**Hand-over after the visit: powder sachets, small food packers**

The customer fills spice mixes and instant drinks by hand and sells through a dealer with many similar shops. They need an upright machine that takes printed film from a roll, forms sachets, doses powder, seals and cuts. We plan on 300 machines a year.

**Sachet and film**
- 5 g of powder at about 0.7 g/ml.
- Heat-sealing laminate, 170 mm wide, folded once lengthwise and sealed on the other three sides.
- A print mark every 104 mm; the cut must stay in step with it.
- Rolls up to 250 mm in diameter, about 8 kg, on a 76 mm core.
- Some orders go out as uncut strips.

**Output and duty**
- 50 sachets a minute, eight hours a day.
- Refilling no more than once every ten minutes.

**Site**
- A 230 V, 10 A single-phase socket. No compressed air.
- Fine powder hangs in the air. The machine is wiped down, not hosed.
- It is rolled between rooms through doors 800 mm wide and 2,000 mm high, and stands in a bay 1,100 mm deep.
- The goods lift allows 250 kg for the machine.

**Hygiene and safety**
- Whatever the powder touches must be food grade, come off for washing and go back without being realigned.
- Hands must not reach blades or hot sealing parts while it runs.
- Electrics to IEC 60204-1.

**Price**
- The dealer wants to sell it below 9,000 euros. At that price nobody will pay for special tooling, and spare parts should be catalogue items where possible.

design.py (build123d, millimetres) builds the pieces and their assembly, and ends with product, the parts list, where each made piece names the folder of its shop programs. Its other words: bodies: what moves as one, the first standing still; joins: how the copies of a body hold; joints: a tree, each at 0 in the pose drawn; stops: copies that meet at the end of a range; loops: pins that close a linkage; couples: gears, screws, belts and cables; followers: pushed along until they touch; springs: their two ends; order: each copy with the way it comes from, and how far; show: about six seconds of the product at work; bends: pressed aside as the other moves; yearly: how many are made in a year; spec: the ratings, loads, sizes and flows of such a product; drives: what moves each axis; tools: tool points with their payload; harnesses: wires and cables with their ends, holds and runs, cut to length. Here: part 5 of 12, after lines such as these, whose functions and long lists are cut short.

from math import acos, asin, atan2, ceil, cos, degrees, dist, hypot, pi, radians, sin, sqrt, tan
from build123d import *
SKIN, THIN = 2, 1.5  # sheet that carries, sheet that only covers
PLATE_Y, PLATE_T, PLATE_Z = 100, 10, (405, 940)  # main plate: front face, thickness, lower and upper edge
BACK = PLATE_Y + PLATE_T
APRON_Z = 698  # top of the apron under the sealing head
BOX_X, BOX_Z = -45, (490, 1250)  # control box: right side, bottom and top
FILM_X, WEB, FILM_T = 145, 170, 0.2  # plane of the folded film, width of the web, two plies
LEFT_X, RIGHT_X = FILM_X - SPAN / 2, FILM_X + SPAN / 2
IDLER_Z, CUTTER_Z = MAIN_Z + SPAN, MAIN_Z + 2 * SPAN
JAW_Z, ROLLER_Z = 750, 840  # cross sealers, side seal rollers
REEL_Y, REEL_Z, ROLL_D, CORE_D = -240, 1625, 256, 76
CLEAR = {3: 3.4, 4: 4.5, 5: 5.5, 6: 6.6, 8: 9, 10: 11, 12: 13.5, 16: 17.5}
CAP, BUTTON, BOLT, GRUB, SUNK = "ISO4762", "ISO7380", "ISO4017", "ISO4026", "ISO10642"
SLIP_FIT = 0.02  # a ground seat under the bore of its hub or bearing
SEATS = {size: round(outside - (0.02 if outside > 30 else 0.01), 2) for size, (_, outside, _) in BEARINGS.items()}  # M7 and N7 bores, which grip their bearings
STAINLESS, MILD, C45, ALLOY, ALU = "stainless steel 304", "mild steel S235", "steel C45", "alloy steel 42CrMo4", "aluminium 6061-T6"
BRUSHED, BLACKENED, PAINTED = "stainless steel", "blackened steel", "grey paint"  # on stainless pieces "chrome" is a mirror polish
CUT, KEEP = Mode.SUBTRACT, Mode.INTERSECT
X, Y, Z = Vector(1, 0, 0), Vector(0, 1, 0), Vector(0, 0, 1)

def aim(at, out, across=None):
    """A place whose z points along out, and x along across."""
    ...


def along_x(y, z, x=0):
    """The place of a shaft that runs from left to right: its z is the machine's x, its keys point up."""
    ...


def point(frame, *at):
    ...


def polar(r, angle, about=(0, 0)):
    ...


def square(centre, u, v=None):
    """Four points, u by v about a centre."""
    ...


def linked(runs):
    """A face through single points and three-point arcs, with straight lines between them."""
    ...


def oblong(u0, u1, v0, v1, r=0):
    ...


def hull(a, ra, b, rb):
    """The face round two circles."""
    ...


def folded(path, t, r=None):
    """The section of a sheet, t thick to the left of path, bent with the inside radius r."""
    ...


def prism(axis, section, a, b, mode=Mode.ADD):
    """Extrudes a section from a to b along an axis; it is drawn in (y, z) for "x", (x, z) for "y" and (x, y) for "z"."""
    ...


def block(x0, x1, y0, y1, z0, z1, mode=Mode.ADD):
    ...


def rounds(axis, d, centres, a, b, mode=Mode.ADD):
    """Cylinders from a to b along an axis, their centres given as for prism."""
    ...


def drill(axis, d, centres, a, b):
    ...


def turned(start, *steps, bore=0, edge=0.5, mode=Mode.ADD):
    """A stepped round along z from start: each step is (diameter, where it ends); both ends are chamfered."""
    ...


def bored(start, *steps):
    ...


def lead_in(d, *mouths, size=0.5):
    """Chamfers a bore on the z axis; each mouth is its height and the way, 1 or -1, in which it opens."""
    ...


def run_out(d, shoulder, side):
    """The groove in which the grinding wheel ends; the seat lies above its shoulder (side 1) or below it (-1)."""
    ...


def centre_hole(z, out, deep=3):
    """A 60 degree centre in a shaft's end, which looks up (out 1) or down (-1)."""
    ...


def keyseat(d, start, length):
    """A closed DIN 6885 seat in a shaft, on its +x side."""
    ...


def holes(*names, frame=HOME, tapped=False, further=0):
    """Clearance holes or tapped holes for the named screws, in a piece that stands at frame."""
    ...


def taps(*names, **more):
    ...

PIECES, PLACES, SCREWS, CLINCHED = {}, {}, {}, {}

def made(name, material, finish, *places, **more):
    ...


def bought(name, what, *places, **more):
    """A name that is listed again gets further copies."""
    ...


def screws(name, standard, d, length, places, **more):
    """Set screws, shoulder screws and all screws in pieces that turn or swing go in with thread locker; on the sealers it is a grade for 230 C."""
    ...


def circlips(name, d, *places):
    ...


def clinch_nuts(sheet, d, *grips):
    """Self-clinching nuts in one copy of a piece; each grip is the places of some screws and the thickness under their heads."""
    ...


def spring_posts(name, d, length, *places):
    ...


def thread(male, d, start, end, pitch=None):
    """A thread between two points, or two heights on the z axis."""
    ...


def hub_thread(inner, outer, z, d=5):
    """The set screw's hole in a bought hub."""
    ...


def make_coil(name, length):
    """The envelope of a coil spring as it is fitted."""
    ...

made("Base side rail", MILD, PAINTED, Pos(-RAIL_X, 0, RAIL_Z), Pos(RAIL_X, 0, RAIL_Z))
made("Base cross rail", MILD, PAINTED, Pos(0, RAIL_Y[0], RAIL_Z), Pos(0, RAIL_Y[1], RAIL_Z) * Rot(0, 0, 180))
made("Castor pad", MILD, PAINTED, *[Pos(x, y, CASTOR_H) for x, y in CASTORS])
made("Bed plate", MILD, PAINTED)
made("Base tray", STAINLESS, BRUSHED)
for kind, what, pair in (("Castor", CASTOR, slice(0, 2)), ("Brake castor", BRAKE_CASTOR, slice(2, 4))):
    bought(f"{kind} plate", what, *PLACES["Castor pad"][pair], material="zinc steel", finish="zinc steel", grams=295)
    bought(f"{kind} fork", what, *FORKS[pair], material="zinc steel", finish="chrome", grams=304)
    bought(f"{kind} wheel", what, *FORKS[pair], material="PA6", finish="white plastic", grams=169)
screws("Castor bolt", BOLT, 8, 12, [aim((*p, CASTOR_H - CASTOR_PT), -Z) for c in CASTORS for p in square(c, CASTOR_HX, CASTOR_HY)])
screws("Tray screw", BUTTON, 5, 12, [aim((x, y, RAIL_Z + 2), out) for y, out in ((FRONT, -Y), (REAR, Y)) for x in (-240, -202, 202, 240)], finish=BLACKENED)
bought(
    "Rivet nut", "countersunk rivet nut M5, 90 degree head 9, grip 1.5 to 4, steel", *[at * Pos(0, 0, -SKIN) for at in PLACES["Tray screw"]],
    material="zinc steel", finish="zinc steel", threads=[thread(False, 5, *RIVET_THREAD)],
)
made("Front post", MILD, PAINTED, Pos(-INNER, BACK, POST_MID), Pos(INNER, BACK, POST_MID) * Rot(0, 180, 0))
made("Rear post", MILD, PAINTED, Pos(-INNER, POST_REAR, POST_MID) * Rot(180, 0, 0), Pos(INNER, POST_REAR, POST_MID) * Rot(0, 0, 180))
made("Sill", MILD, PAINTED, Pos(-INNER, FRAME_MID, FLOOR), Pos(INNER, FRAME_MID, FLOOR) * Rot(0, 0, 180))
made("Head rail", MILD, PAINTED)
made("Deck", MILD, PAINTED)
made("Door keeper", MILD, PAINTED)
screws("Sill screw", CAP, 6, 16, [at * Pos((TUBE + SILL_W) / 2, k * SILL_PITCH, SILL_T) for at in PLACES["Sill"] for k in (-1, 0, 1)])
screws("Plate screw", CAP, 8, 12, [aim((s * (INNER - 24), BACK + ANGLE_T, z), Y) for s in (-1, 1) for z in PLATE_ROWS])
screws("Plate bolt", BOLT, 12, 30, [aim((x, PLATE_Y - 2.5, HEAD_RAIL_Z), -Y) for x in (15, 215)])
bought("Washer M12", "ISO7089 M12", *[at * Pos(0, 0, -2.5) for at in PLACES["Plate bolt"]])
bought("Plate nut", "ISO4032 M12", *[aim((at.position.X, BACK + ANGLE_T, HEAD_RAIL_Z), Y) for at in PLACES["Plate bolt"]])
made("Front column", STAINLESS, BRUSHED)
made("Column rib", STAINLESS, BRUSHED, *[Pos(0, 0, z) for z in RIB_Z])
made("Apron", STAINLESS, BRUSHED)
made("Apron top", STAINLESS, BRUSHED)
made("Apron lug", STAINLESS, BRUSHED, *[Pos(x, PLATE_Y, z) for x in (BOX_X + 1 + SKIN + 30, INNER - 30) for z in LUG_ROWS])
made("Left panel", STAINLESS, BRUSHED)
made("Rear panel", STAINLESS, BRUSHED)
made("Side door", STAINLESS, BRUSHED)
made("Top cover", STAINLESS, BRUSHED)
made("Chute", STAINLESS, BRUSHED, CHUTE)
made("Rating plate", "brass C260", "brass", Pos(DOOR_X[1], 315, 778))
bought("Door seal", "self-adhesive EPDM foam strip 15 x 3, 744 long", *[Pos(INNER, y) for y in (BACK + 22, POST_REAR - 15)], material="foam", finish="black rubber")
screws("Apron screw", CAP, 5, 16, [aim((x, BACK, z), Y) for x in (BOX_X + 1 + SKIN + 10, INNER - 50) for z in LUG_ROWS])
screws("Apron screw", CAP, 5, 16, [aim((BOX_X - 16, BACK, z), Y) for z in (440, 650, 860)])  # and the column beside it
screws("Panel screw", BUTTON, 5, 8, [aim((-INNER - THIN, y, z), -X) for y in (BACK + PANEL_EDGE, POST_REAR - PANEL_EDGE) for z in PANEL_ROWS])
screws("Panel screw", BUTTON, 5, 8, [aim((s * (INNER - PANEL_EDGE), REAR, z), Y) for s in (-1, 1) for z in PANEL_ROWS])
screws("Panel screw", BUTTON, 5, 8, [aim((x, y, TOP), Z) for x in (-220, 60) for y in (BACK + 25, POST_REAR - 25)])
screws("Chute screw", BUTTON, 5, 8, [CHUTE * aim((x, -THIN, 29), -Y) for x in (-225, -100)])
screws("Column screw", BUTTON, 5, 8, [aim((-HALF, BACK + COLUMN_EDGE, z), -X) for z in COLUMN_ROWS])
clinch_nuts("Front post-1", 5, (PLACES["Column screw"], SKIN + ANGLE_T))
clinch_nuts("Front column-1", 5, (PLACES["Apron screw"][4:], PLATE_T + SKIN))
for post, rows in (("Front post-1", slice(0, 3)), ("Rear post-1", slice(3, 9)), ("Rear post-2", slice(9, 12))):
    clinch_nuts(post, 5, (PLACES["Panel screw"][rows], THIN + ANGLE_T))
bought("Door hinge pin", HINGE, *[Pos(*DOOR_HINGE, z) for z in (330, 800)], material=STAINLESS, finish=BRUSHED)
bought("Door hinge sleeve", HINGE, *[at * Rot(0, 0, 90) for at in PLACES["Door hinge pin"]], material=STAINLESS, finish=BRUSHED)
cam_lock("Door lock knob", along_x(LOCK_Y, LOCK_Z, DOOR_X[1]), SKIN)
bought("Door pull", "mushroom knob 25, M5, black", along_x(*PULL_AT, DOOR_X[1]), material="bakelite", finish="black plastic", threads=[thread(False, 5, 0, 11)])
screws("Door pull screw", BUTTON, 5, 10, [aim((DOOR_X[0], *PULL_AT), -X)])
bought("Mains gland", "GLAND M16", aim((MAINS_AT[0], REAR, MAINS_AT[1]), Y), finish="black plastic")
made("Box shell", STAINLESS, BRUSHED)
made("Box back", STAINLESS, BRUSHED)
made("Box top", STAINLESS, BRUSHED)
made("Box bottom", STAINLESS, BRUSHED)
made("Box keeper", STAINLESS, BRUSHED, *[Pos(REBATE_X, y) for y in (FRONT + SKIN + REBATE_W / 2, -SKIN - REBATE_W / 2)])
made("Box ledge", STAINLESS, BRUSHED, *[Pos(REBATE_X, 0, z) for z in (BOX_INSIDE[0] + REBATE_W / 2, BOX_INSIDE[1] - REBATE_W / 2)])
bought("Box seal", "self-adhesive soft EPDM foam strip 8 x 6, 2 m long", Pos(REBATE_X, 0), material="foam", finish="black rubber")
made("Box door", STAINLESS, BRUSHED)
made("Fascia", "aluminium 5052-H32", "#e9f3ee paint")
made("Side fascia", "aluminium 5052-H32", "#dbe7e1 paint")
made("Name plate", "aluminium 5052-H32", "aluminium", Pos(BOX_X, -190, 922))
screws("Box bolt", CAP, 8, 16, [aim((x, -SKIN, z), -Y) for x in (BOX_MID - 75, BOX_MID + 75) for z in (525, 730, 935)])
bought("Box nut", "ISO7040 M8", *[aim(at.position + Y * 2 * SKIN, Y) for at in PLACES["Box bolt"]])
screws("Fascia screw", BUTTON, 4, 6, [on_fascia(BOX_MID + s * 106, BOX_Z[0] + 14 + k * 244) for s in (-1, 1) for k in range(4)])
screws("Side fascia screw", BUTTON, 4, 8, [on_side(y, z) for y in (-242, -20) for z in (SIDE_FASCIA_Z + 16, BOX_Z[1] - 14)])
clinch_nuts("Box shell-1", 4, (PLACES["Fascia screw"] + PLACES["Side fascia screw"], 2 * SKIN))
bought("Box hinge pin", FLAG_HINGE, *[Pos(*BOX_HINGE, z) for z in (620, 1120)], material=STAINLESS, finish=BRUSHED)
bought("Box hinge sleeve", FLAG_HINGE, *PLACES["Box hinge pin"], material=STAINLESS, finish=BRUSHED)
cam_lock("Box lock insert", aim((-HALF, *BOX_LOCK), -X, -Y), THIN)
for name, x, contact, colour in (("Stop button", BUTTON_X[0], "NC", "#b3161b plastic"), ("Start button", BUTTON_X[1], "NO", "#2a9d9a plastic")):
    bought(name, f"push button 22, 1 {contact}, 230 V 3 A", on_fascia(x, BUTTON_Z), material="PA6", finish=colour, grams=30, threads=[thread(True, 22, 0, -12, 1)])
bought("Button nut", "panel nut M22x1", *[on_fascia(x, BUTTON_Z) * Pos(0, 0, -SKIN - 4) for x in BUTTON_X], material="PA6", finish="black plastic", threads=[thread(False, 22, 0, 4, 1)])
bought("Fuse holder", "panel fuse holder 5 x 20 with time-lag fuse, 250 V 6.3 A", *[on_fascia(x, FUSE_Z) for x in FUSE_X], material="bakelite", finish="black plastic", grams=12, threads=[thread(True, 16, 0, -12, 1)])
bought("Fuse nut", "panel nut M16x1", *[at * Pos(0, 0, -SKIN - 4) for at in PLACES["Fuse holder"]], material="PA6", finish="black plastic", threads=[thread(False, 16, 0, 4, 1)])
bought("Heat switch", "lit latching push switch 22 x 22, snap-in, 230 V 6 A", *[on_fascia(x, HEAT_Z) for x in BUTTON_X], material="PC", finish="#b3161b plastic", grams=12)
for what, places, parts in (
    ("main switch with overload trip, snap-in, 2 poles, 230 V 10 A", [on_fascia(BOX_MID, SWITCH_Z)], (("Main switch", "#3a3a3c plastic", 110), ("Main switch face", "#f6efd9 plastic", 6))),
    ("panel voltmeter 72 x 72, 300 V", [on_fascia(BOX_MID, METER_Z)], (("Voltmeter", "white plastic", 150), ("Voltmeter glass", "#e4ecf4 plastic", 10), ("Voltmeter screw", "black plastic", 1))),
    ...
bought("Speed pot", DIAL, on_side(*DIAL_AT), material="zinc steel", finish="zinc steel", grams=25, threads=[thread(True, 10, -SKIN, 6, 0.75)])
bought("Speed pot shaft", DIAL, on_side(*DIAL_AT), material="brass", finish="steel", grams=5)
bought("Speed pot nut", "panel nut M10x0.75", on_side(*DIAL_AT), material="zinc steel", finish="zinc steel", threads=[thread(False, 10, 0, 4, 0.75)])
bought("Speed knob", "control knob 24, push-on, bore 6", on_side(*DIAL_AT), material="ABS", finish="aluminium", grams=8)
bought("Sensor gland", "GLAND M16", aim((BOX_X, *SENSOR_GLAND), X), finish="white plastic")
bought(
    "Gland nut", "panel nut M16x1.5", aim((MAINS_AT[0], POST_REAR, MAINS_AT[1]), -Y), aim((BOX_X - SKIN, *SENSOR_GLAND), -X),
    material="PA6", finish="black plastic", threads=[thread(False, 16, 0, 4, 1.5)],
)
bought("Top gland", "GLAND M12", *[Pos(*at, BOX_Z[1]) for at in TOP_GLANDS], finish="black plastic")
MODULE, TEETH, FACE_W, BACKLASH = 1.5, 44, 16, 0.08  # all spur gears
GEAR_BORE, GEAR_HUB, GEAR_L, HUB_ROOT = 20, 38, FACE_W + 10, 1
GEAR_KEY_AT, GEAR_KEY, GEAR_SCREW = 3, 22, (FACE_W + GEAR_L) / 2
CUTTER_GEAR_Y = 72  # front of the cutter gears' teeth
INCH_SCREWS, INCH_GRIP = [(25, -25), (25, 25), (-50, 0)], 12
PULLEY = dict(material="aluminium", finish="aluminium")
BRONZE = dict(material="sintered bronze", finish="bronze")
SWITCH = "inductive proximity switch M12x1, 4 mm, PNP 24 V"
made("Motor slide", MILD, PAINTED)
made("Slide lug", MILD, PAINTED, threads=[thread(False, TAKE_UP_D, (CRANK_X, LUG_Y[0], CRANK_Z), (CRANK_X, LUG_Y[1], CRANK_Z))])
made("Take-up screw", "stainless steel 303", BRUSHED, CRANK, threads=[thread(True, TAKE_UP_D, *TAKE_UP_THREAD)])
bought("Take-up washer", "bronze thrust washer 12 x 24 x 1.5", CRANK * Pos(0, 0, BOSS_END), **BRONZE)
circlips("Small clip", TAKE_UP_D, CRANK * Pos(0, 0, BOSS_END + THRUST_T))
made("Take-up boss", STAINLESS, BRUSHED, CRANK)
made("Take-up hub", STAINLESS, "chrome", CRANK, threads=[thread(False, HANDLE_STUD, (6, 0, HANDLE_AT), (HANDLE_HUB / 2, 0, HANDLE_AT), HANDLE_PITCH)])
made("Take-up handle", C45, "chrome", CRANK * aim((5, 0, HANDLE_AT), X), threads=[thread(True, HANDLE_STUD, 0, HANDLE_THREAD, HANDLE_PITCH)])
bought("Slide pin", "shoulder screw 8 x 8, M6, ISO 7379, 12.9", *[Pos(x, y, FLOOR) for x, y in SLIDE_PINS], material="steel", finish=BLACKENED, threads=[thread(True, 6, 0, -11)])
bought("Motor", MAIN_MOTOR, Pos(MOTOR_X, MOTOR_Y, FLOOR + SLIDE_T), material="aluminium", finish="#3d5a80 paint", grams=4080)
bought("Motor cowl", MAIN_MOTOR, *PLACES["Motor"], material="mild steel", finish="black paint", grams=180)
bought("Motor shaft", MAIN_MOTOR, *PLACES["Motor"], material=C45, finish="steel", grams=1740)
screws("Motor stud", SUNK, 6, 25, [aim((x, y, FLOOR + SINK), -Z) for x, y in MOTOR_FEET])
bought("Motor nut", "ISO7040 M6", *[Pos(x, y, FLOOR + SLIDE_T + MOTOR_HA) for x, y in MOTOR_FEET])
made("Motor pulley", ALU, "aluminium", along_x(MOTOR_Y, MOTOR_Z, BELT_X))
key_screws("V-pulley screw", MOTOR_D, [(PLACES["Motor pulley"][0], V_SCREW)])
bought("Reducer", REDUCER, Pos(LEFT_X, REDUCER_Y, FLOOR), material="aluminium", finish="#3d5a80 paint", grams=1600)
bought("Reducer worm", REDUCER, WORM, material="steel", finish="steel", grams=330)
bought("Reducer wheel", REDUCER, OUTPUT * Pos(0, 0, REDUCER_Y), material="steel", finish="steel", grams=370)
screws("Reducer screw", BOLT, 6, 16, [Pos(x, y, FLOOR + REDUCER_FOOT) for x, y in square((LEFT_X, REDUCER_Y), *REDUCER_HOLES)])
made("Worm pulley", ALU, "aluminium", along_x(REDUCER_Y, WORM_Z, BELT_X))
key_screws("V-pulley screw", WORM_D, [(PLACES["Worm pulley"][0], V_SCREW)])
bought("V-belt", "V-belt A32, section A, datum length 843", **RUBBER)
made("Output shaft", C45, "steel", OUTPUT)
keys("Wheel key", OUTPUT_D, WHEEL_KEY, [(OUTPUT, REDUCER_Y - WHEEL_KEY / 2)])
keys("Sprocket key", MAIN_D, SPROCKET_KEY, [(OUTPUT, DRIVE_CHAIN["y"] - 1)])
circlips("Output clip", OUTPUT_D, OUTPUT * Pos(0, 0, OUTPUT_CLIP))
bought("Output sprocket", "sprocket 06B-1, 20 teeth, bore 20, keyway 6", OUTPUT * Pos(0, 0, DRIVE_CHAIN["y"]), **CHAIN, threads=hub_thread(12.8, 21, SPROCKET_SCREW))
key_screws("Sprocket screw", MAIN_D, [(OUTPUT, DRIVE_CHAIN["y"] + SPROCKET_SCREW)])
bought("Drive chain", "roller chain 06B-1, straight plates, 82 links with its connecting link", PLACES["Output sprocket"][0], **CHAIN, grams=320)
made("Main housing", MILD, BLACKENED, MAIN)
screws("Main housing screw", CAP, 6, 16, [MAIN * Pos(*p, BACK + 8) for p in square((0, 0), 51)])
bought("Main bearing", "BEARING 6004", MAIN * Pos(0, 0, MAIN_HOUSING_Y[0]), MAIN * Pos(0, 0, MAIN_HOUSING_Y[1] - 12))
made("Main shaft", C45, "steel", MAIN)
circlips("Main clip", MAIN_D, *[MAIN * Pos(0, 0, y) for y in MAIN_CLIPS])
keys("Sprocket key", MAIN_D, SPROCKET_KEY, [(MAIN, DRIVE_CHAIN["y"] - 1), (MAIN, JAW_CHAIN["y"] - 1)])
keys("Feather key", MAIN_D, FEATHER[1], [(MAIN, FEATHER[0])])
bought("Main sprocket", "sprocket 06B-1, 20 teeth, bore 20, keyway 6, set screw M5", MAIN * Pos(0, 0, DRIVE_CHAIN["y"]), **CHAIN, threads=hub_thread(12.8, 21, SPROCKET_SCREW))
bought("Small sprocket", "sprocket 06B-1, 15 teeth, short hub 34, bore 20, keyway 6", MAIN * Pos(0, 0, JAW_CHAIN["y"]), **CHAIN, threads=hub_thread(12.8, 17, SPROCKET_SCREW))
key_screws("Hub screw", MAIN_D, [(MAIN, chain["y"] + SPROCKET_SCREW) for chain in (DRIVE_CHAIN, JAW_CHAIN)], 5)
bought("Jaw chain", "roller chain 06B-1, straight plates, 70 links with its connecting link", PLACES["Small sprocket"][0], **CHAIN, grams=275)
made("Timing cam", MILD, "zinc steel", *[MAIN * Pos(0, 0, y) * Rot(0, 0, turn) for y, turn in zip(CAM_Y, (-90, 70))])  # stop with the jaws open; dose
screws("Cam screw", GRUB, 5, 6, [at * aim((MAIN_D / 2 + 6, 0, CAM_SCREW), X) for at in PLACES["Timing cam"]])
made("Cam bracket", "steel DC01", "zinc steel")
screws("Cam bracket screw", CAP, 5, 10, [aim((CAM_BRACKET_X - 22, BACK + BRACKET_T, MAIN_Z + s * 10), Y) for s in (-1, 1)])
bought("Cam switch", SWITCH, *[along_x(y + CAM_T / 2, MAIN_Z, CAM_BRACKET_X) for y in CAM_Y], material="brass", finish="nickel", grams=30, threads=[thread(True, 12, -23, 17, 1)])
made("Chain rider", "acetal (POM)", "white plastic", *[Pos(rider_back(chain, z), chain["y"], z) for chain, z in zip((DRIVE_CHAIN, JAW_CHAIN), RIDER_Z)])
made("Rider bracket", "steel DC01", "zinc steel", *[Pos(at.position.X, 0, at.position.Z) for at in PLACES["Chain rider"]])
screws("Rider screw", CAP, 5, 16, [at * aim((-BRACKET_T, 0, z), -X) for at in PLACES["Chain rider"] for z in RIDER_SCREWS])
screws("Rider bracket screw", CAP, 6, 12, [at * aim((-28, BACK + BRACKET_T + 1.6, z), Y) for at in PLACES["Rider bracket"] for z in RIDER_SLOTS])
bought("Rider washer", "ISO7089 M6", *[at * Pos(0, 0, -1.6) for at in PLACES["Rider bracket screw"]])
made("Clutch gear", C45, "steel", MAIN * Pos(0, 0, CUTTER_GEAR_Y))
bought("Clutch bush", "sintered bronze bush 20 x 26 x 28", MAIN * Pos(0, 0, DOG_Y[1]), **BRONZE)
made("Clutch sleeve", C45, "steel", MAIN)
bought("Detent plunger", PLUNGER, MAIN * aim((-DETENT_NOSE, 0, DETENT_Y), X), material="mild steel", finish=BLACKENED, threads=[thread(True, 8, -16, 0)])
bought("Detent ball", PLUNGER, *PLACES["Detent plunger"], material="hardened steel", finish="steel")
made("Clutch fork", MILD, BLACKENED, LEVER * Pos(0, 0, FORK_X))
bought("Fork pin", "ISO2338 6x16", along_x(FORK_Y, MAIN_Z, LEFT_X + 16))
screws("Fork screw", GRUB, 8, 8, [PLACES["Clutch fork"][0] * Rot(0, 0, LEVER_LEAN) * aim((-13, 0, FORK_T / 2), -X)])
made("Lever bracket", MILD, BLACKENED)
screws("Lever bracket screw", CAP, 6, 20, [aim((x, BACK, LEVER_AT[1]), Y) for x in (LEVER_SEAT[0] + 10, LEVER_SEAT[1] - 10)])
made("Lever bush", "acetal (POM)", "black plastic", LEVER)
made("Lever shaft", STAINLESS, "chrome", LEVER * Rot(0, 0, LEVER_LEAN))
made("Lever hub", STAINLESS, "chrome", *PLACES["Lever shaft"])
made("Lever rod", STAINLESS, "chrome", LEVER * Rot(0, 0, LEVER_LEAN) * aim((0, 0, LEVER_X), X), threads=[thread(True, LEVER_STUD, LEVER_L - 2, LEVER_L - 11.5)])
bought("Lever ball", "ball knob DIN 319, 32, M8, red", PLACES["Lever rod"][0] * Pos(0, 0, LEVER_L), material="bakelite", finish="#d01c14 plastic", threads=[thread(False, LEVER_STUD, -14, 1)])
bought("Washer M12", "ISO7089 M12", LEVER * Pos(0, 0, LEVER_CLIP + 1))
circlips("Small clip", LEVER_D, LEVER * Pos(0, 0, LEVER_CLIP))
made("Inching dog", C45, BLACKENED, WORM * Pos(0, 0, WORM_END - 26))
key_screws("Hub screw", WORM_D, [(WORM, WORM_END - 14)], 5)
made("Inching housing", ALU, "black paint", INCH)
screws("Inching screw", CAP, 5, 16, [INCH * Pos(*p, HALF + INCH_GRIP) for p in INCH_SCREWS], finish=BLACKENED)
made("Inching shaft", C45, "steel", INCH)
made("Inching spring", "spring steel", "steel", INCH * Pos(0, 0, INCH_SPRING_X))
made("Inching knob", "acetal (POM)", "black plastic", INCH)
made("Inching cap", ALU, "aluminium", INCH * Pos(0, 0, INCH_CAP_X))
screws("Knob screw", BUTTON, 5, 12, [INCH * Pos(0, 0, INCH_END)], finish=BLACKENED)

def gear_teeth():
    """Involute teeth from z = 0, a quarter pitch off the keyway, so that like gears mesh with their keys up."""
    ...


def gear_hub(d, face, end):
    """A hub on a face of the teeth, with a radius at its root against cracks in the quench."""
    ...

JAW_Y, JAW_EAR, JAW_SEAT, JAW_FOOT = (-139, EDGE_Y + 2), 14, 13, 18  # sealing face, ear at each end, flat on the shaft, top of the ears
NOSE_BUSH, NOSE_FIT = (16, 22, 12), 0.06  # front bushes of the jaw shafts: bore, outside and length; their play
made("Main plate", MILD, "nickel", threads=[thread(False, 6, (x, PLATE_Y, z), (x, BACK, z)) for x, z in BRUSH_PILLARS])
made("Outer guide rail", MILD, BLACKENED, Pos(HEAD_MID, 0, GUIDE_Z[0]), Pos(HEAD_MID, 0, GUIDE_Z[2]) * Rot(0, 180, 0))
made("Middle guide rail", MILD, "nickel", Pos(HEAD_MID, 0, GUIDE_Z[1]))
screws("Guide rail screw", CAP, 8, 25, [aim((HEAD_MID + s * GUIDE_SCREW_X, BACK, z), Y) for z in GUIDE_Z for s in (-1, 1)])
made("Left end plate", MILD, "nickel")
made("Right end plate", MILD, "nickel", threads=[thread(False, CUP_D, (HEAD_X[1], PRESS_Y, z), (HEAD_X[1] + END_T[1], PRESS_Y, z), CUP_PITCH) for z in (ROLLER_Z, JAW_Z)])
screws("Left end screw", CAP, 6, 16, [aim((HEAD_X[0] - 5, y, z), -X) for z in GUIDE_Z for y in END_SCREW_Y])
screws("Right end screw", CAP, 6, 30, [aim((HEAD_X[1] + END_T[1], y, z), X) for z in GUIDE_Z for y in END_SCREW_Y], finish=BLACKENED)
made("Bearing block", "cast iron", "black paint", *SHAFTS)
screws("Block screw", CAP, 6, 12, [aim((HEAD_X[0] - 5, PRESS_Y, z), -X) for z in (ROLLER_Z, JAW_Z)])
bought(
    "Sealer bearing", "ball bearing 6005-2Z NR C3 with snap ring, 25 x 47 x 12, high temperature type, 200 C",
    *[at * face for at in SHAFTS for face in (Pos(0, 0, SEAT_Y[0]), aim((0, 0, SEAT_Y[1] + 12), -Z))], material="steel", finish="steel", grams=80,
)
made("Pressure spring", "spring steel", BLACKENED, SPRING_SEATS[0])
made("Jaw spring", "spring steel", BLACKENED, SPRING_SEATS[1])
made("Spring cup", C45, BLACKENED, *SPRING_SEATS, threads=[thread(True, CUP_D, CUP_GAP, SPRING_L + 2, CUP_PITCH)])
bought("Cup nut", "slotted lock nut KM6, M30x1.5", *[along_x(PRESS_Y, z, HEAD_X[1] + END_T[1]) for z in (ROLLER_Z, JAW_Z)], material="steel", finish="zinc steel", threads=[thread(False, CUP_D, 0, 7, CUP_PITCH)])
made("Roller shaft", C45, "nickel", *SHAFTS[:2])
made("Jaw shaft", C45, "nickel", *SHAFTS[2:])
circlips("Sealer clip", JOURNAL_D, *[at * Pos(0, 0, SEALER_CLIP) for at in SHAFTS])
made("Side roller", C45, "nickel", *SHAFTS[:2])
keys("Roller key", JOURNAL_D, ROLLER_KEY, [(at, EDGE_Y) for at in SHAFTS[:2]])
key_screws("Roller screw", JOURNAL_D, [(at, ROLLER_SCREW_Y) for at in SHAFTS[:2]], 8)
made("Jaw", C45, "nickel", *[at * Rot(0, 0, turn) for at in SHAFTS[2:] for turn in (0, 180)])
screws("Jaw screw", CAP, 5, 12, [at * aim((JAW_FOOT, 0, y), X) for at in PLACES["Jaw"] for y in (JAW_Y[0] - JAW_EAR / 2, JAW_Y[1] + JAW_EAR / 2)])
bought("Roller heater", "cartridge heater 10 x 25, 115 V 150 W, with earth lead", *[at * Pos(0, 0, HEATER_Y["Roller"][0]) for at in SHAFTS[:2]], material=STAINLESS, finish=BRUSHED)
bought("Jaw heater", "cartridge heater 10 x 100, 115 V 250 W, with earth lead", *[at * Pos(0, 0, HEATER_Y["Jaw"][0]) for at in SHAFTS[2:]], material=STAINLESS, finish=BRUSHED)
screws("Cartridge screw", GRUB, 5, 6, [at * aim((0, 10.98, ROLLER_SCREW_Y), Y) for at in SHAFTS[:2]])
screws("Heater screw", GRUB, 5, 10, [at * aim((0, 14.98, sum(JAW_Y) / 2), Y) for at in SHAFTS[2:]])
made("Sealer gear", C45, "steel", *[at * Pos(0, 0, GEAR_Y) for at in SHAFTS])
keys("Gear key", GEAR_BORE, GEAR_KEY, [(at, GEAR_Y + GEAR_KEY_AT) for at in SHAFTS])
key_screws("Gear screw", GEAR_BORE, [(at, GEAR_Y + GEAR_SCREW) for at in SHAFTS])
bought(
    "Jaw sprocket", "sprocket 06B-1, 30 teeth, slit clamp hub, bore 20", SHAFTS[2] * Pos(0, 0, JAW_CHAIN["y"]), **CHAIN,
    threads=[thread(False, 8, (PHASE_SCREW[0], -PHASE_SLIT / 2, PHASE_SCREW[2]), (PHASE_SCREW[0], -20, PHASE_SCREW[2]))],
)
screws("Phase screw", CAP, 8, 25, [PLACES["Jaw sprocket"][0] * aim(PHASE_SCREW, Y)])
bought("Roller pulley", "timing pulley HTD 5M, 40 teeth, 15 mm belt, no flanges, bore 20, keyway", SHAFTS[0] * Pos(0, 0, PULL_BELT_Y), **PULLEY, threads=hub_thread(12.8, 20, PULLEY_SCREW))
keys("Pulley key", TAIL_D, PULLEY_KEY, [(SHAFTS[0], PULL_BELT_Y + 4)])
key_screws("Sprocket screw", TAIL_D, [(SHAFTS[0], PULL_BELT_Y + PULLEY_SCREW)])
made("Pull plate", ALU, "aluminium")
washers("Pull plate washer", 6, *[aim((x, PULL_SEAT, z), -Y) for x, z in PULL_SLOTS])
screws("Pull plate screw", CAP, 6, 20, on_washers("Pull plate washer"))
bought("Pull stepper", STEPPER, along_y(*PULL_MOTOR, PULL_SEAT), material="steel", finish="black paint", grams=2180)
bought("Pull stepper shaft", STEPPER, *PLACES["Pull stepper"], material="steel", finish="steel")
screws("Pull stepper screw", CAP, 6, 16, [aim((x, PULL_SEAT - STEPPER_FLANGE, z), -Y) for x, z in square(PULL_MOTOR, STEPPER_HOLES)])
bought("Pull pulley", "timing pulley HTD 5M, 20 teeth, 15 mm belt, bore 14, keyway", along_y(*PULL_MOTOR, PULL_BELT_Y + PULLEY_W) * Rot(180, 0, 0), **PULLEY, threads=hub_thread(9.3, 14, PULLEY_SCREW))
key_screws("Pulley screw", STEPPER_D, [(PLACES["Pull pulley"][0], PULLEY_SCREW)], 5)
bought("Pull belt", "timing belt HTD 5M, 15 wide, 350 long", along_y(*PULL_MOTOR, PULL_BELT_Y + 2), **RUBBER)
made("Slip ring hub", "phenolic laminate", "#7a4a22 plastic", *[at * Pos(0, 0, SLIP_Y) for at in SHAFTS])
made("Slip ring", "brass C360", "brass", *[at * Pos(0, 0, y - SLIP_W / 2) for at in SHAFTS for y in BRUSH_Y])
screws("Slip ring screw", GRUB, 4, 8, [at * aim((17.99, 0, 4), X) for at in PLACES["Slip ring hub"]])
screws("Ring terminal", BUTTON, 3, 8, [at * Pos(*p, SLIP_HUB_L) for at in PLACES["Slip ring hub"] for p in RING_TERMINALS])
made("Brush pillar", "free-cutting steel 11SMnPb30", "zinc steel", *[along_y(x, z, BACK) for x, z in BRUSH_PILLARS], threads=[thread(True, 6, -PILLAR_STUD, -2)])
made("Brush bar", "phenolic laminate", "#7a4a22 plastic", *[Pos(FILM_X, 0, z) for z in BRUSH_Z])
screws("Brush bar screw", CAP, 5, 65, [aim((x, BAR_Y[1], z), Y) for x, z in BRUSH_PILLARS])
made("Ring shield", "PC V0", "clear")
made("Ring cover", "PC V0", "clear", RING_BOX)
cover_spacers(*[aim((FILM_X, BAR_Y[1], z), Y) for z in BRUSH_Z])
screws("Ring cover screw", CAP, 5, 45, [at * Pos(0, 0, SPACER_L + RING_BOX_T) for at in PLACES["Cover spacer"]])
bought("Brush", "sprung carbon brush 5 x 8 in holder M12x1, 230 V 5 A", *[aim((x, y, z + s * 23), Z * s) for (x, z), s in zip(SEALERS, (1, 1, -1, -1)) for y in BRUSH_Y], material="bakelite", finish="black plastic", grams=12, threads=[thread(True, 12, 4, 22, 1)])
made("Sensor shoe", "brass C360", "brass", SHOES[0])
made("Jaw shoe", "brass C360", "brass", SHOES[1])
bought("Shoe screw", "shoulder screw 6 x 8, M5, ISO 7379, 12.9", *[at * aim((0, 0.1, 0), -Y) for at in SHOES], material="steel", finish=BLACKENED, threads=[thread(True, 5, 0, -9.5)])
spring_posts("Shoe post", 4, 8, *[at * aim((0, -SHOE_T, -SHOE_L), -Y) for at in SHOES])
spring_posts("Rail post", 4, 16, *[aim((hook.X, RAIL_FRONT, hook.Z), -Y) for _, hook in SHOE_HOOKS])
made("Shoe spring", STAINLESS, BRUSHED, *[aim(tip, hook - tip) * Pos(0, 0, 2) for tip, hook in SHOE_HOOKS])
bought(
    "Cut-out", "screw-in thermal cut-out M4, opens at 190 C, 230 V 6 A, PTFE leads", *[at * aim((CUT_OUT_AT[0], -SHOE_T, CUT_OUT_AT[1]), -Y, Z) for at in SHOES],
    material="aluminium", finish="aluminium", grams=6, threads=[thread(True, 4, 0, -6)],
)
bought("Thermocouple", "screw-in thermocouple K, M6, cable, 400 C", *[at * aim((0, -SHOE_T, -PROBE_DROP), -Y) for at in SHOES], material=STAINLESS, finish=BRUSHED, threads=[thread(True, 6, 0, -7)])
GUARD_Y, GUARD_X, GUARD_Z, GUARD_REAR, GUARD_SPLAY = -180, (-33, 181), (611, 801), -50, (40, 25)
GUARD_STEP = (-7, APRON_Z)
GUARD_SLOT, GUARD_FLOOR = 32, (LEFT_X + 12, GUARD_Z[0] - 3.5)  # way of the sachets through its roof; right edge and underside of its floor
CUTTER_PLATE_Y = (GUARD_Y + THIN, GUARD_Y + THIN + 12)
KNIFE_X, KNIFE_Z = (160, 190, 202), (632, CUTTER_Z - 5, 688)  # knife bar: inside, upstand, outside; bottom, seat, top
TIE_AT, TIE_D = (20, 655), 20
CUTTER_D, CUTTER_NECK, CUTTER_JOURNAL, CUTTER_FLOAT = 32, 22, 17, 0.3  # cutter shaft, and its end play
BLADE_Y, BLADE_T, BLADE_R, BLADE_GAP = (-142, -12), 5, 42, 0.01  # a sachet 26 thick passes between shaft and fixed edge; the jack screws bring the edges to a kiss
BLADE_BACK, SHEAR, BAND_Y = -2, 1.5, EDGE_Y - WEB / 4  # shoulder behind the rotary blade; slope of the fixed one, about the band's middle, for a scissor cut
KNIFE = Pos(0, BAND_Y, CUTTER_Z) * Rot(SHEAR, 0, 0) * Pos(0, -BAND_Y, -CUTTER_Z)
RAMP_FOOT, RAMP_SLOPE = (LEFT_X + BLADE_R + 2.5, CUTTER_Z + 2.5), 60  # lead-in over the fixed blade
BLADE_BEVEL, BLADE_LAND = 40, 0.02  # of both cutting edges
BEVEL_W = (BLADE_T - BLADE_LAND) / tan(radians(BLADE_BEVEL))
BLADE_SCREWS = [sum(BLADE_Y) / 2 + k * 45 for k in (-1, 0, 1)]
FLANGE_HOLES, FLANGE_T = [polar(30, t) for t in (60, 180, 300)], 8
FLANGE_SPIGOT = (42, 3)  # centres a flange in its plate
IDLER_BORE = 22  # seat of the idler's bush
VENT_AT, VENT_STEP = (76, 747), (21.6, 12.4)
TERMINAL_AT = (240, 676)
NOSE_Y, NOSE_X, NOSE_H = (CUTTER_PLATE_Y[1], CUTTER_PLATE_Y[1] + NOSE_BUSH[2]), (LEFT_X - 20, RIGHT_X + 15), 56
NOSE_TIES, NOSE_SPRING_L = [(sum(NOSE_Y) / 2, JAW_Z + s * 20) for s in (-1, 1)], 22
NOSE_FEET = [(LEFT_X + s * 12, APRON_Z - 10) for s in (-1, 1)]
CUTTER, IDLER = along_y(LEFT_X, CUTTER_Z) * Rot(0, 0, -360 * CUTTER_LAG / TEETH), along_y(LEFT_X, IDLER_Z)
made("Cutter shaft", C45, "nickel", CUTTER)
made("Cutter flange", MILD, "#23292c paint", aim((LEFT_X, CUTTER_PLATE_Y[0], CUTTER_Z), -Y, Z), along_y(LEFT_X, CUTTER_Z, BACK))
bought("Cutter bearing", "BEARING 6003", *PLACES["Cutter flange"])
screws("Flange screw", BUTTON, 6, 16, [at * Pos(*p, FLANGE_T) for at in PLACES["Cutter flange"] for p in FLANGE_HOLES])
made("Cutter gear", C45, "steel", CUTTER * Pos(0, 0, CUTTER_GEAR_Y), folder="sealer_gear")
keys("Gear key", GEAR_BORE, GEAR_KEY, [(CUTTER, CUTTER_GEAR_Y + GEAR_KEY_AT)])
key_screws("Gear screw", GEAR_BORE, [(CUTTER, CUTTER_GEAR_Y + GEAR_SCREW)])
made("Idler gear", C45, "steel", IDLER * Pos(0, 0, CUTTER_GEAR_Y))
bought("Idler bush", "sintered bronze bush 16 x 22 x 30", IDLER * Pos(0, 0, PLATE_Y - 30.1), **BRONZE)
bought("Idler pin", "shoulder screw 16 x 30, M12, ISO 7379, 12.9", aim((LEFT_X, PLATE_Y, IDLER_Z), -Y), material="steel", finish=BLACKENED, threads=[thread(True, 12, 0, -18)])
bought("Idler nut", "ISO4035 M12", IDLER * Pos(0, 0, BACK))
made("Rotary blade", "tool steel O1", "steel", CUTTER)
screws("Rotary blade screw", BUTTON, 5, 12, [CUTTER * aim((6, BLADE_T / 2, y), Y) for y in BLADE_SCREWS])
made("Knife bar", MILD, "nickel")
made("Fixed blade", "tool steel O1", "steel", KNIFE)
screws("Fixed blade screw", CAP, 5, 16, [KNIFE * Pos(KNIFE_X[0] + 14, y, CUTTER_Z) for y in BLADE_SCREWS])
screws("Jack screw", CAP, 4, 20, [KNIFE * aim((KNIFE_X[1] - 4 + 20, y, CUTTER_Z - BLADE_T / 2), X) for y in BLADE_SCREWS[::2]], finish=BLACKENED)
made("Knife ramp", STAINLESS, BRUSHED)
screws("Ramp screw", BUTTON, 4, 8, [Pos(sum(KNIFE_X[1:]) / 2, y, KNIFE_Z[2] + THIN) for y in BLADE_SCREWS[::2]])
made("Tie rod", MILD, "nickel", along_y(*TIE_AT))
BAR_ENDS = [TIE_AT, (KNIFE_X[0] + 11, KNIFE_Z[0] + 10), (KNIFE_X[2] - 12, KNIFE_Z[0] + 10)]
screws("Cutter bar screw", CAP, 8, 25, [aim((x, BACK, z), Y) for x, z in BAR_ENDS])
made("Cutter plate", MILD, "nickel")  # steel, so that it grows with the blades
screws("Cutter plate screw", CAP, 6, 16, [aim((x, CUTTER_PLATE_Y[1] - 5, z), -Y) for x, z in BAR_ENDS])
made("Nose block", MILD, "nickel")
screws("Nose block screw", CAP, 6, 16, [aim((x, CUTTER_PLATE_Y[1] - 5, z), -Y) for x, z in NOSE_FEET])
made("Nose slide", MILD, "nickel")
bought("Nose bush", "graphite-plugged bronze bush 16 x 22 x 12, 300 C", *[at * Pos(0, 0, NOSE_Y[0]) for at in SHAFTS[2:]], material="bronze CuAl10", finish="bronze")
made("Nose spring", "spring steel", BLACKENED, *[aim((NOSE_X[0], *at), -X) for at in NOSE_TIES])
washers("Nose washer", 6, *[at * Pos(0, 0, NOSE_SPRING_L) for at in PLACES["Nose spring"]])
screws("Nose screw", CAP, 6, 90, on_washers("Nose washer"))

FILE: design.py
made("Guard", STAINLESS, "#ebe8d6 paint")
screws("Guard screw", BUTTON, 4, 8, [aim((x, GUARD_Y, z), -Y) for x, z in ((188, 658), (6, 626))])
bought("Terminal block", "covered barrier terminal block, 6 poles, 400 V 15 A", aim((TERMINAL_AT[0], 0, TERMINAL_AT[1]), -Y, X), material="PA6", finish="black plastic", grams=70)
bought("Terminal cover", PIECES["Terminal block"]["bought"], *PLACES["Terminal block"], material="PC", finish="#aab4b4 plastic", grams=10)
screws("Terminal screw", BUTTON, 4, 10, [PLACES["Terminal block"][0] * Pos(s * 28, 0, 6) for s in (-1, 1)])
clinch_nuts("Apron-1", 4, (PLACES["Terminal screw"], 6 + SKIN))
clinch_nuts("Apron-1", 5, (PLACES["Chute screw"], THIN + SKIN), (PLACES["Inching screw"], INCH_GRIP + SKIN))


def make_cutter_shaft():
    with BuildPart() as shaft:
        front, rear = CUTTER_PLATE_Y[0], BACK - CUTTER_FLOAT
        turned(front - 13, (CUTTER_JOURNAL, front), (CUTTER_NECK, BLADE_Y[0] - 10), (CUTTER_D, CUTTER_GEAR_Y), (GEAR_BORE - SLIP_FIT, rear), (CUTTER_JOURNAL, BACK + 11))  # shaft seat 6003
        run_out(CUTTER_JOURNAL, front, -1)
        run_out(GEAR_BORE, CUTTER_GEAR_Y, 1)
        run_out(CUTTER_JOURNAL, rear, 1)
        centre_hole(front - 13, -1)
        centre_hole(BACK + 11, 1)
        prism("y", oblong(BLADE_BACK, 30, BLADE_Y[0] - 6, BLADE_Y[1] + 6, 5.5), -BLADE_T / 2, 20, CUT)
        taps("Rotary blade screw", frame=CUTTER)
        keyseat(GEAR_BORE, CUTTER_GEAR_Y + GEAR_KEY_AT, GEAR_KEY)
    return shaft.part


def flange_outline(grow=0):
    r, flat = 42 + grow, 36 + grow
    turn = degrees(acos(flat / r))
    return linked([[polar(r, t) for t in (turn, 180, -turn)]])


def make_cutter_flange():
    with BuildPart() as flange:
        prism("z", flange_outline(), 0, FLANGE_T)
        turned(FLANGE_T, (45, 14), edge=0)
        turned(-FLANGE_SPIGOT[1], (FLANGE_SPIGOT[0] - SLIP_FIT, 1))
        bored(-FLANGE_SPIGOT[1], (SEATS["6003"], 10), (30, 14))  # housing seat 6003
        lead_in(SEATS["6003"], (-FLANGE_SPIGOT[1], -1))
        drill("z", CLEAR[6], FLANGE_HOLES, 0, FLANGE_T)
    return flange.part


def make_idler_gear():
    with BuildPart() as gear:
        gear_teeth()
        gear_hub(GEAR_HUB, FACE_W, GEAR_L)
        bored(0, (IDLER_BORE, GEAR_L))
    return gear.part


def make_rotary_blade():
    t = BLADE_T / 2
    tip = sqrt(BLADE_R**2 - t**2)
    with BuildPart() as blade:
        prism("z", [(BLADE_BACK, -t), (tip - BEVEL_W, -t), (tip, t - BLADE_LAND), (tip, t), (BLADE_BACK, t)], *BLADE_Y)
        holes("Rotary blade screw", frame=CUTTER)
    return blade.part


def knife_window(gap):
    """The knife bar's section at its rear end, which goes through the apron."""
    (x0, x1, x2), (z0, seat, z2) = KNIFE_X, KNIFE_Z
    z1 = point(KNIFE, 0, PLATE_Y, seat).Z
    return [(x0 - gap, z0 - gap), (x2 + gap, z0 - gap), (x2 + gap, z2 + gap), (x1 - gap, z2 + gap), (x1 - gap, z1 + gap), (x0 - gap, z1 + gap)]


def make_knife_bar():
    (x0, x1, x2), (z0, seat, z2) = KNIFE_X, KNIFE_Z
    ends = [point(KNIFE, 0, y, seat) for y in (CUTTER_PLATE_Y[1] - 1, PLATE_Y + 1)]
    with BuildPart() as bar:
        block(x0, x2, CUTTER_PLATE_Y[1], PLATE_Y, z0, z2)
        prism("x", [*[(p.Y, p.Z) for p in ends], *[(p.Y, z2) for p in ends[::-1]]], x0, x1, CUT)
        taps("Fixed blade screw", "Jack screw", "Ramp screw", "Cutter bar screw", "Cutter plate screw")
    return bar.part


def make_knife_ramp():
    (x, z), top = RAMP_FOOT, KNIFE_Z[2]
    with BuildPart() as ramp:
        prism("y", folded([RAMP_FOOT, (x + (top - z) / tan(radians(RAMP_SLOPE)), top), (KNIFE_X[2], top)], THIN), *BLADE_Y)
        holes("Ramp screw")
    return ramp.part


def make_fixed_blade():
    edge, low = LEFT_X + BLADE_R + BLADE_GAP, KNIFE_Z[1]
    with BuildPart() as blade:
        prism("y", [(edge, CUTTER_Z), (edge, CUTTER_Z - BLADE_LAND), (edge + BEVEL_W, low), (KNIFE_X[1] - 4, low), (KNIFE_X[1] - 4, CUTTER_Z)], *BLADE_Y)
        for y in BLADE_SCREWS:
            prism("z", hull((KNIFE_X[0] + 13, y), 2.75, (KNIFE_X[0] + 16, y), 2.75), low, CUTTER_Z, CUT)
    return blade.part


def make_tie_rod():
    with BuildPart() as rod:
        turned(CUTTER_PLATE_Y[1], (TIE_D, PLATE_Y))
        taps("Cutter bar screw", "Cutter plate screw", frame=PLACES["Tie rod"][0])
    return rod.part


def guard_foot():
    """The outline that the cutter plate and the foot of the guard share."""
    return [(GUARD_STEP[0], GUARD_Z[0], 3), (165, GUARD_Z[0], 5), (KNIFE_X[2], KNIFE_Z[0], 5), (KNIFE_X[2], KNIFE_Z[2], 12)]


def make_cutter_plate():
    with BuildPart() as plate:
        prism("y", [*guard_foot(), (160, KNIFE_Z[2], 8), (150, APRON_Z), (*GUARD_STEP, 3)], *CUTTER_PLATE_Y)
        drill("y", FLANGE_SPIGOT[0], [(LEFT_X, CUTTER_Z)], *CUTTER_PLATE_Y)
        holes("Cutter plate screw", "Nose block screw")
        drill("y", 11, BAR_ENDS + NOSE_FEET, CUTTER_PLATE_Y[0], CUTTER_PLATE_Y[1] - 5)
        taps("Flange screw", "Guard screw", further=6)
    return plate.part


def make_nose_block():
    low, top, foot, right = JAW_Z - NOSE_H / 2, JAW_Z + NOSE_H / 2, NOSE_FEET[0][1] - 10, 2 * LEFT_X - NOSE_X[0]
    with BuildPart() as body:
        prism("y", [(NOSE_X[0], foot, 3), (right, foot, 3), (right, low, 8), (FILM_X, low), (FILM_X, top), (NOSE_X[0], top)], *NOSE_Y)
        drill("y", NOSE_BUSH[1], [(LEFT_X, JAW_Z)], *NOSE_Y)
        drill("y", 6, NOSE_FEET, *NOSE_Y)
        holes("Nose screw")
    return body.part


def make_nose_slide():
    corners = [(FILM_X, NOSE_H / 2, 0), (RIGHT_X - 6, NOSE_H / 2, 6), (NOSE_X[1], 10, 6)]
    with BuildPart() as slide:
        prism("y", [(x, JAW_Z + s * rise, r) for s in (-1, 1) for x, rise, r in corners[::-s]], *NOSE_Y)
        drill("y", NOSE_BUSH[1], [(RIGHT_X, JAW_Z)], *NOSE_Y)
        taps("Nose screw")
    return slide.part


def make_nose_spring():
    return make_coil("Nose spring", NOSE_SPRING_L)  # 135 N


def make_guard():
    (x0, x1), top, bend = GUARD_X, GUARD_Z[1], 2 * THIN + 0.5
    x2, y2 = x1 + GUARD_SPLAY[0], GUARD_Y + GUARD_SPLAY[1]
    with BuildPart() as guard:
        prism("z", folded([(x0, GUARD_REAR), (x0, GUARD_Y), (x1, GUARD_Y), (x2, y2), (x2, y2 + 18)], THIN), APRON_Z, top - bend)
        prism("x", folded([(GUARD_REAR, top), (GUARD_Y, top), (GUARD_Y, APRON_Z)], THIN), x0 + bend, x1 - bend)  # roof over the jaws
        prism("z", [(x1 - bend, GUARD_Y + 2 * bend), (x2, y2 + 2 * bend), (x2, GUARD_REAR, 3), (x1 - bend, GUARD_REAR)], top - THIN, top)
        prism("z", oblong(FILM_X - GUARD_SLOT / 2, FILM_X + GUARD_SLOT / 2, JAW_Y[0], 0, 12), top - THIN, top, CUT)
        prism("x", folded([(GUARD_Y, GUARD_Z[0]), (GUARD_Y, GUARD_FLOOR[1]), (-3, GUARD_FLOOR[1])], THIN), GUARD_STEP[0] + 3, GUARD_FLOOR[0])  # floor under the rotary blade
        prism("y", [*guard_foot(), (x1 - bend, KNIFE_Z[2]), (x1 - bend, APRON_Z), GUARD_STEP], GUARD_Y, GUARD_Y + THIN)
        vents = [(VENT_AT[0] + (k - (n - 1) / 2) * VENT_STEP[0], VENT_AT[1] + (row - 2) * VENT_STEP[1]) for row, n in enumerate((1, 4, 7, 4, 1)) for k in range(n)]
        drill("y", 10, vents, GUARD_Y, GUARD_Y + THIN)
        extrude(PLACES["Cutter flange"][0] * flange_outline(0.5), amount=THIN, dir=-Y, mode=CUT)
        holes("Guard screw")
    return guard.part

def make_terminal_block():
    with BuildPart() as strip:
        prism("z", oblong(-34, 34, -21, 21, 2), 0, 6)
        block(-23, 23, -21, 21, 6, 26)
        for k in range(6):
            block(7.4 * k - 21.6, 7.4 * k - 15.4, -21, 21, 14, 26, CUT)
        rounds("z", 5, [(7.4 * k - 18.5, v) for k in range(6) for v in (-14, 14)], 14, 18)
        drill("z", CLEAR[4], [(-28, 0), (28, 0)], 0, 6)
        drill("z", 4, [(-18.5, 0), (18.5, 0)], 8, 14)
    return strip.part


def make_terminal_cover():
    with BuildPart() as cover:
        prism("z", oblong(-23, 23, -12, 12, 1), 26, 28)
        rounds("z", 4, [(-18.5, 0), (18.5, 0)], 9, 26)
    return cover.part


# ================================================================ unwinder
MAST_X = (BOX_X - 20, BOX_X)
ROD_END, SPINDLE_END = 290, 372
SPINDLE_D, SPINDLE_STUD, AXLE_D = 20, 16, 12  # reel spindle and its screwed end; axle of the turning roller
FEED_AT, TURN_AT, ROLLER_D = (-215, 1380), (0, 1345), 28  # feed roller, turning roller
GUIDE_AT, GUIDE_D = (9, 1315), 10  # rod that lays the film on the former
DANCER_PIVOT, DANCER_AT, DANCER_TAIL, DANCER_D = (-55, 1318), (-135, 1397), (0, 1288), 16
DANCER_SWING = (-20, 14)  # up and down from where the taut film holds it
DANCER_ANCHOR, DANCER_SWITCH, DANCER_ENDS = (-12, 1200), (-14, 1309), (14, 10)  # spring post, feed switch, radii of the arm's ends
STOP_D, DANCER_STOP = 5, 36  # the dancer's two stop pins, and how far they stand from its pivot
ARM_X = (BOX_X + 3, BOX_X + 11)
DANCER_BUSH, DANCER_THREAD = (12, 16, 16), (10, 16)  # bore, outside and length; size and length of its pin's thread
SENSOR_BAR = (-36, 1343)  # carries the mark sensor
FEED_CORE, FEED_GRIP = 24, WEB + 20  # the feed roller under its rubber sleeve, and the sleeve's length
FEED_SPAN, FEED_PULLEY_R, FEED_FLANGE_D = 70, 9.3, 24  # GT2, 30 teeth
FEED_MOTOR_Z = FEED_AT[1] - FEED_SPAN
FEED_GUARD_H, FEED_GUARD_T, FEED_GUARD_R = 25, 2, FEED_FLANGE_D / 2 + 3  # cap over the feed belt: height, wall, inside radius
FEED_EAR_R, FEED_EARS = 6, [(-24, 0), (FEED_SPAN + 24, 0)]
FOOT_X, FOOT_Y, FOOT_H = -150, (-255, -150), 28
ROLL_X = (FILM_X - WEB / 2, FILM_X + WEB / 2)
CONE_HUB, COLLAR_W, BRAKE_L, SLEEVE_D = 26, 18, 12, 32
CONE_TAPER, CONE_ENDS = 4, (-28, 8)  # 1 in 4 on the diameter, from 69 to 78; its ends, from the roll's face
SLEEVE_BORE, TURN_BORE = 25, 19  # tubes of the reel and the turning roller
REEL, FEED, TURN = along_x(REEL_Y, REEL_Z), along_x(*FEED_AT), along_x(*TURN_AT)
FEED_DRIVE = along_x(FEED_AT[0], FEED_MOTOR_Z, BOX_X)
FEED_MOTOR = "right-angle gear motor 70, 230 V 15 W, 100 rpm, shaft 8"
CONES = [aim((ROLL_X[0], REEL_Y, REEL_Z), -X, (0, *polar(1, -5))), aim((ROLL_X[1], REEL_Y, REEL_Z), X, (0, *polar(1, -5)))]
ARM_TURN = degrees(atan2(DANCER_AT[1] - DANCER_PIVOT[1], DANCER_AT[0] - DANCER_PIVOT[0]))
STOP_ASIDE = degrees(acos((DANCER_ENDS[0] - DANCER_ENDS[1]) / dist(DANCER_AT, DANCER_PIVOT)) - acos((DANCER_ENDS[0] + STOP_D / 2 + SLIP_FIT) / DANCER_STOP))
STOPS_AT = [polar(DANCER_STOP, ARM_TURN + swing + s * STOP_ASIDE, DANCER_PIVOT) for swing, s in zip(DANCER_SWING, (-1, 1))]
HOOKS = [Vector(ARM_X[1] + 9, *p) for p in (DANCER_ANCHOR, DANCER_TAIL)]
HOOK_WAY = (HOOKS[1] - HOOKS[0]).normalized()
FIXED_RODS = ((TURN_AT, AXLE_D, Y), (GUIDE_AT, GUIDE_D, Y), (SENSOR_BAR, GUIDE_D, Z))  # in the mast: place, diameter, side of the set screw
TURN_CLIPS = (BOX_X + 10.95, ROD_END - 2.95)

made("Mast foot", ALU, "aluminium")
screws("Mast foot screw", CAP, 6, 25, [Pos(x, y, BOX_Z[1] + FOOT_H - 9) for x, y in square(((FOOT_X + MAST_X[0]) / 2, sum(FOOT_Y) / 2), 60, 82)])
made("Mast", ALU, "aluminium")
screws("Rod screw", GRUB, 6, 6, [aim(Vector(sum(MAST_X) / 2, *at) + side * (d / 2 + 5.98), side) for at, d, side in FIXED_RODS])
screws("Mast screw", CAP, 10, 30, [aim((BOX_X - 11, sum(FOOT_Y) / 2 + s * 22, BOX_Z[1] + FOOT_H / 2), X) for s in (-1, 1)])
made("Reel spindle", STAINLESS, "chrome", REEL, threads=[thread(True, SPINDLE_STUD, MAST_X[0] - 20, MAST_X[0] + 4)])
bought("Spindle nut", "ISO4032 M16", aim((MAST_X[0], REEL_Y, REEL_Z), -X))
made("Core cone", ALU, "aluminium", *CONES)
made("Reel wing", "aluminium 5052-H32", "#8d8a92 paint", *[at * Pos(0, 0, CONE_ENDS[1]) for at in CONES])
screws("Wing screw", BUTTON, 4, 10, [at * Pos(s * 32, 0, 3) for at in PLACES["Reel wing"] for s in (-1, 1)])
screws("Cone screw", GRUB, 6, 10, [at * aim((0, SLEEVE_D / 2 + 9.98, CONE_HUB - 7), Y) for at in CONES])
made("Reel sleeve", STAINLESS, BRUSHED, REEL)
bought("Reel bush", "sintered bronze bush 20 x 26 x 40", *[at * Pos(0, 0, CONE_HUB - 40) for at in CONES], **BRONZE)
made("Reel collar", ALU, "black paint", aim((ROLL_X[0] - CONE_HUB, REEL_Y, REEL_Z), -X, Y), aim((ROLL_X[1] + CONE_HUB + 2 + BRAKE_L - 8, REEL_Y, REEL_Z), X, Y))
screws("Collar screw", GRUB, 6, 12, [at * aim((21.98, 0, 13), X) for at in PLACES["Reel collar"]])
made("Brake washer", "phenolic laminate", "black plastic", REEL * Pos(0, 0, ROLL_X[1] + CONE_HUB))
made("Brake spring", "spring steel", BLACKENED, REEL * Pos(0, 0, ROLL_X[1] + CONE_HUB + 2))
bought("Film roll", "roll of laminate film, 170 wide, 256 on a 76 core", REEL, material="PET", finish="#f7dc1c plastic", grams=8150, prop=True)
bought("Film", "laminate film, 170 wide", material="LDPE", finish="#f7dc1c plastic", grams=15, prop=True, flexible=True)
made("Feed roller", ALLOY, "chrome", FEED)
bought("Feed sleeve", f"silicone roller sleeve {FEED_CORE} x {ROLLER_D} x {FEED_GRIP}, 50 Shore A, food grade", FEED * Pos(0, 0, FILM_X - FEED_GRIP / 2), material="silicone", finish="black rubber")
bought("Feed bearing", "ball bearing 6001-2Z NR with snap ring, 12 x 28 x 8", FEED * Pos(0, 0, MAST_X[0]), FEED * aim((0, 0, MAST_X[1]), -Z), material="steel", finish="steel", grams=22)
circlips("Small clip", 12, FEED * Pos(0, 0, MAST_X[0] - 1.05))
bought("Feed motor", FEED_MOTOR, FEED_DRIVE, material="aluminium", finish="#17141f paint", grams=1700)
bought("Feed motor shaft", FEED_MOTOR, FEED_DRIVE, material="steel", finish="steel")
screws("Feed motor screw", CAP, 5, 80, [FEED_DRIVE * Pos(*p, 68) for p in square((4, 0), 64, 66)])
bought("Feed pulley", "timing pulley GT2, 30 teeth, 6 mm belt, bore 8", *[aim((MAST_X[0] - 4, FEED_AT[0], z), -X, -Y) for z in (FEED_AT[1], FEED_MOTOR_Z)], **PULLEY, threads=hub_thread(4, 9, 12.5, 4))
screws("Feed pulley screw", GRUB, 4, 5, [at * aim((8.5, 0, 12.5), X) for at in PLACES["Feed pulley"]])
bought("Feed belt", "timing belt GT2, 6 wide, 200 long, white polyurethane", along_x(FEED_AT[0], FEED_MOTOR_Z, MAST_X[0] - 11.5), material="rubber", finish="white plastic")
made("Feed guard", "PA12", "white plastic", aim((MAST_X[0], FEED_AT[0], FEED_MOTOR_Z), -X, Z))
screws("Guard screw", BUTTON, 4, 8, [PLACES["Feed guard"][0] * Pos(*p, FEED_GUARD_T) for p in FEED_EARS])
made("Turning axle", ALLOY, "chrome", TURN)
made("Turning roller", STAINLESS, "chrome", TURN)
bought("Turning bearing", "BEARING 6801", TURN * Pos(0, 0, BOX_X + 12), TURN * Pos(0, 0, ROD_END - 8))
circlips("Small clip", AXLE_D, *[TURN * Pos(0, 0, x) for x in TURN_CLIPS])
made("Guide rod", ALLOY, "chrome", along_x(*GUIDE_AT), along_x(*SENSOR_BAR))
made("Dancer arm", STAINLESS, BRUSHED)
made("Dancer rod", ALU, "black paint", along_x(*DANCER_AT))
screws("Dancer rod screw", BUTTON, 6, 16, [aim((ARM_X[0], *DANCER_AT), -X)])
bought("Dancer pin", "shoulder screw 12 x 16, M10, ISO 7379, 12.9", along_x(*DANCER_PIVOT, BOX_X), material="steel", finish=BLACKENED, threads=[thread(True, DANCER_THREAD[0], 0, -DANCER_THREAD[1])])
bought("Dancer bush", "sintered bronze bush 12 x 16 x 16", along_x(*DANCER_PIVOT, BOX_X + 0.1), **BRONZE)
bought("Dancer stop", "coiled spring pin ISO 8750, 5 x 20, stainless", *[along_x(*at, BOX_X - 11) for at in STOPS_AT], material=STAINLESS, finish=BRUSHED)
spring_posts("Anchor post", 5, 20, along_x(*DANCER_ANCHOR, BOX_X + SKIN))
spring_posts("Tail post", 5, 11, along_x(*DANCER_TAIL, ARM_X[1]))
clinch_nuts("Box shell-1", 5, (PLACES["Anchor post"], 2 * SKIN))
made("Dancer spring", STAINLESS, BRUSHED, aim(HOOKS[0] + HOOK_WAY * 2.5, HOOK_WAY))
bought("Dancer switch", SWITCH, along_x(*DANCER_SWITCH, MAST_X[0]), material="brass", finish="nickel", grams=30, threads=[thread(True, 12, -19, 21, 1)])
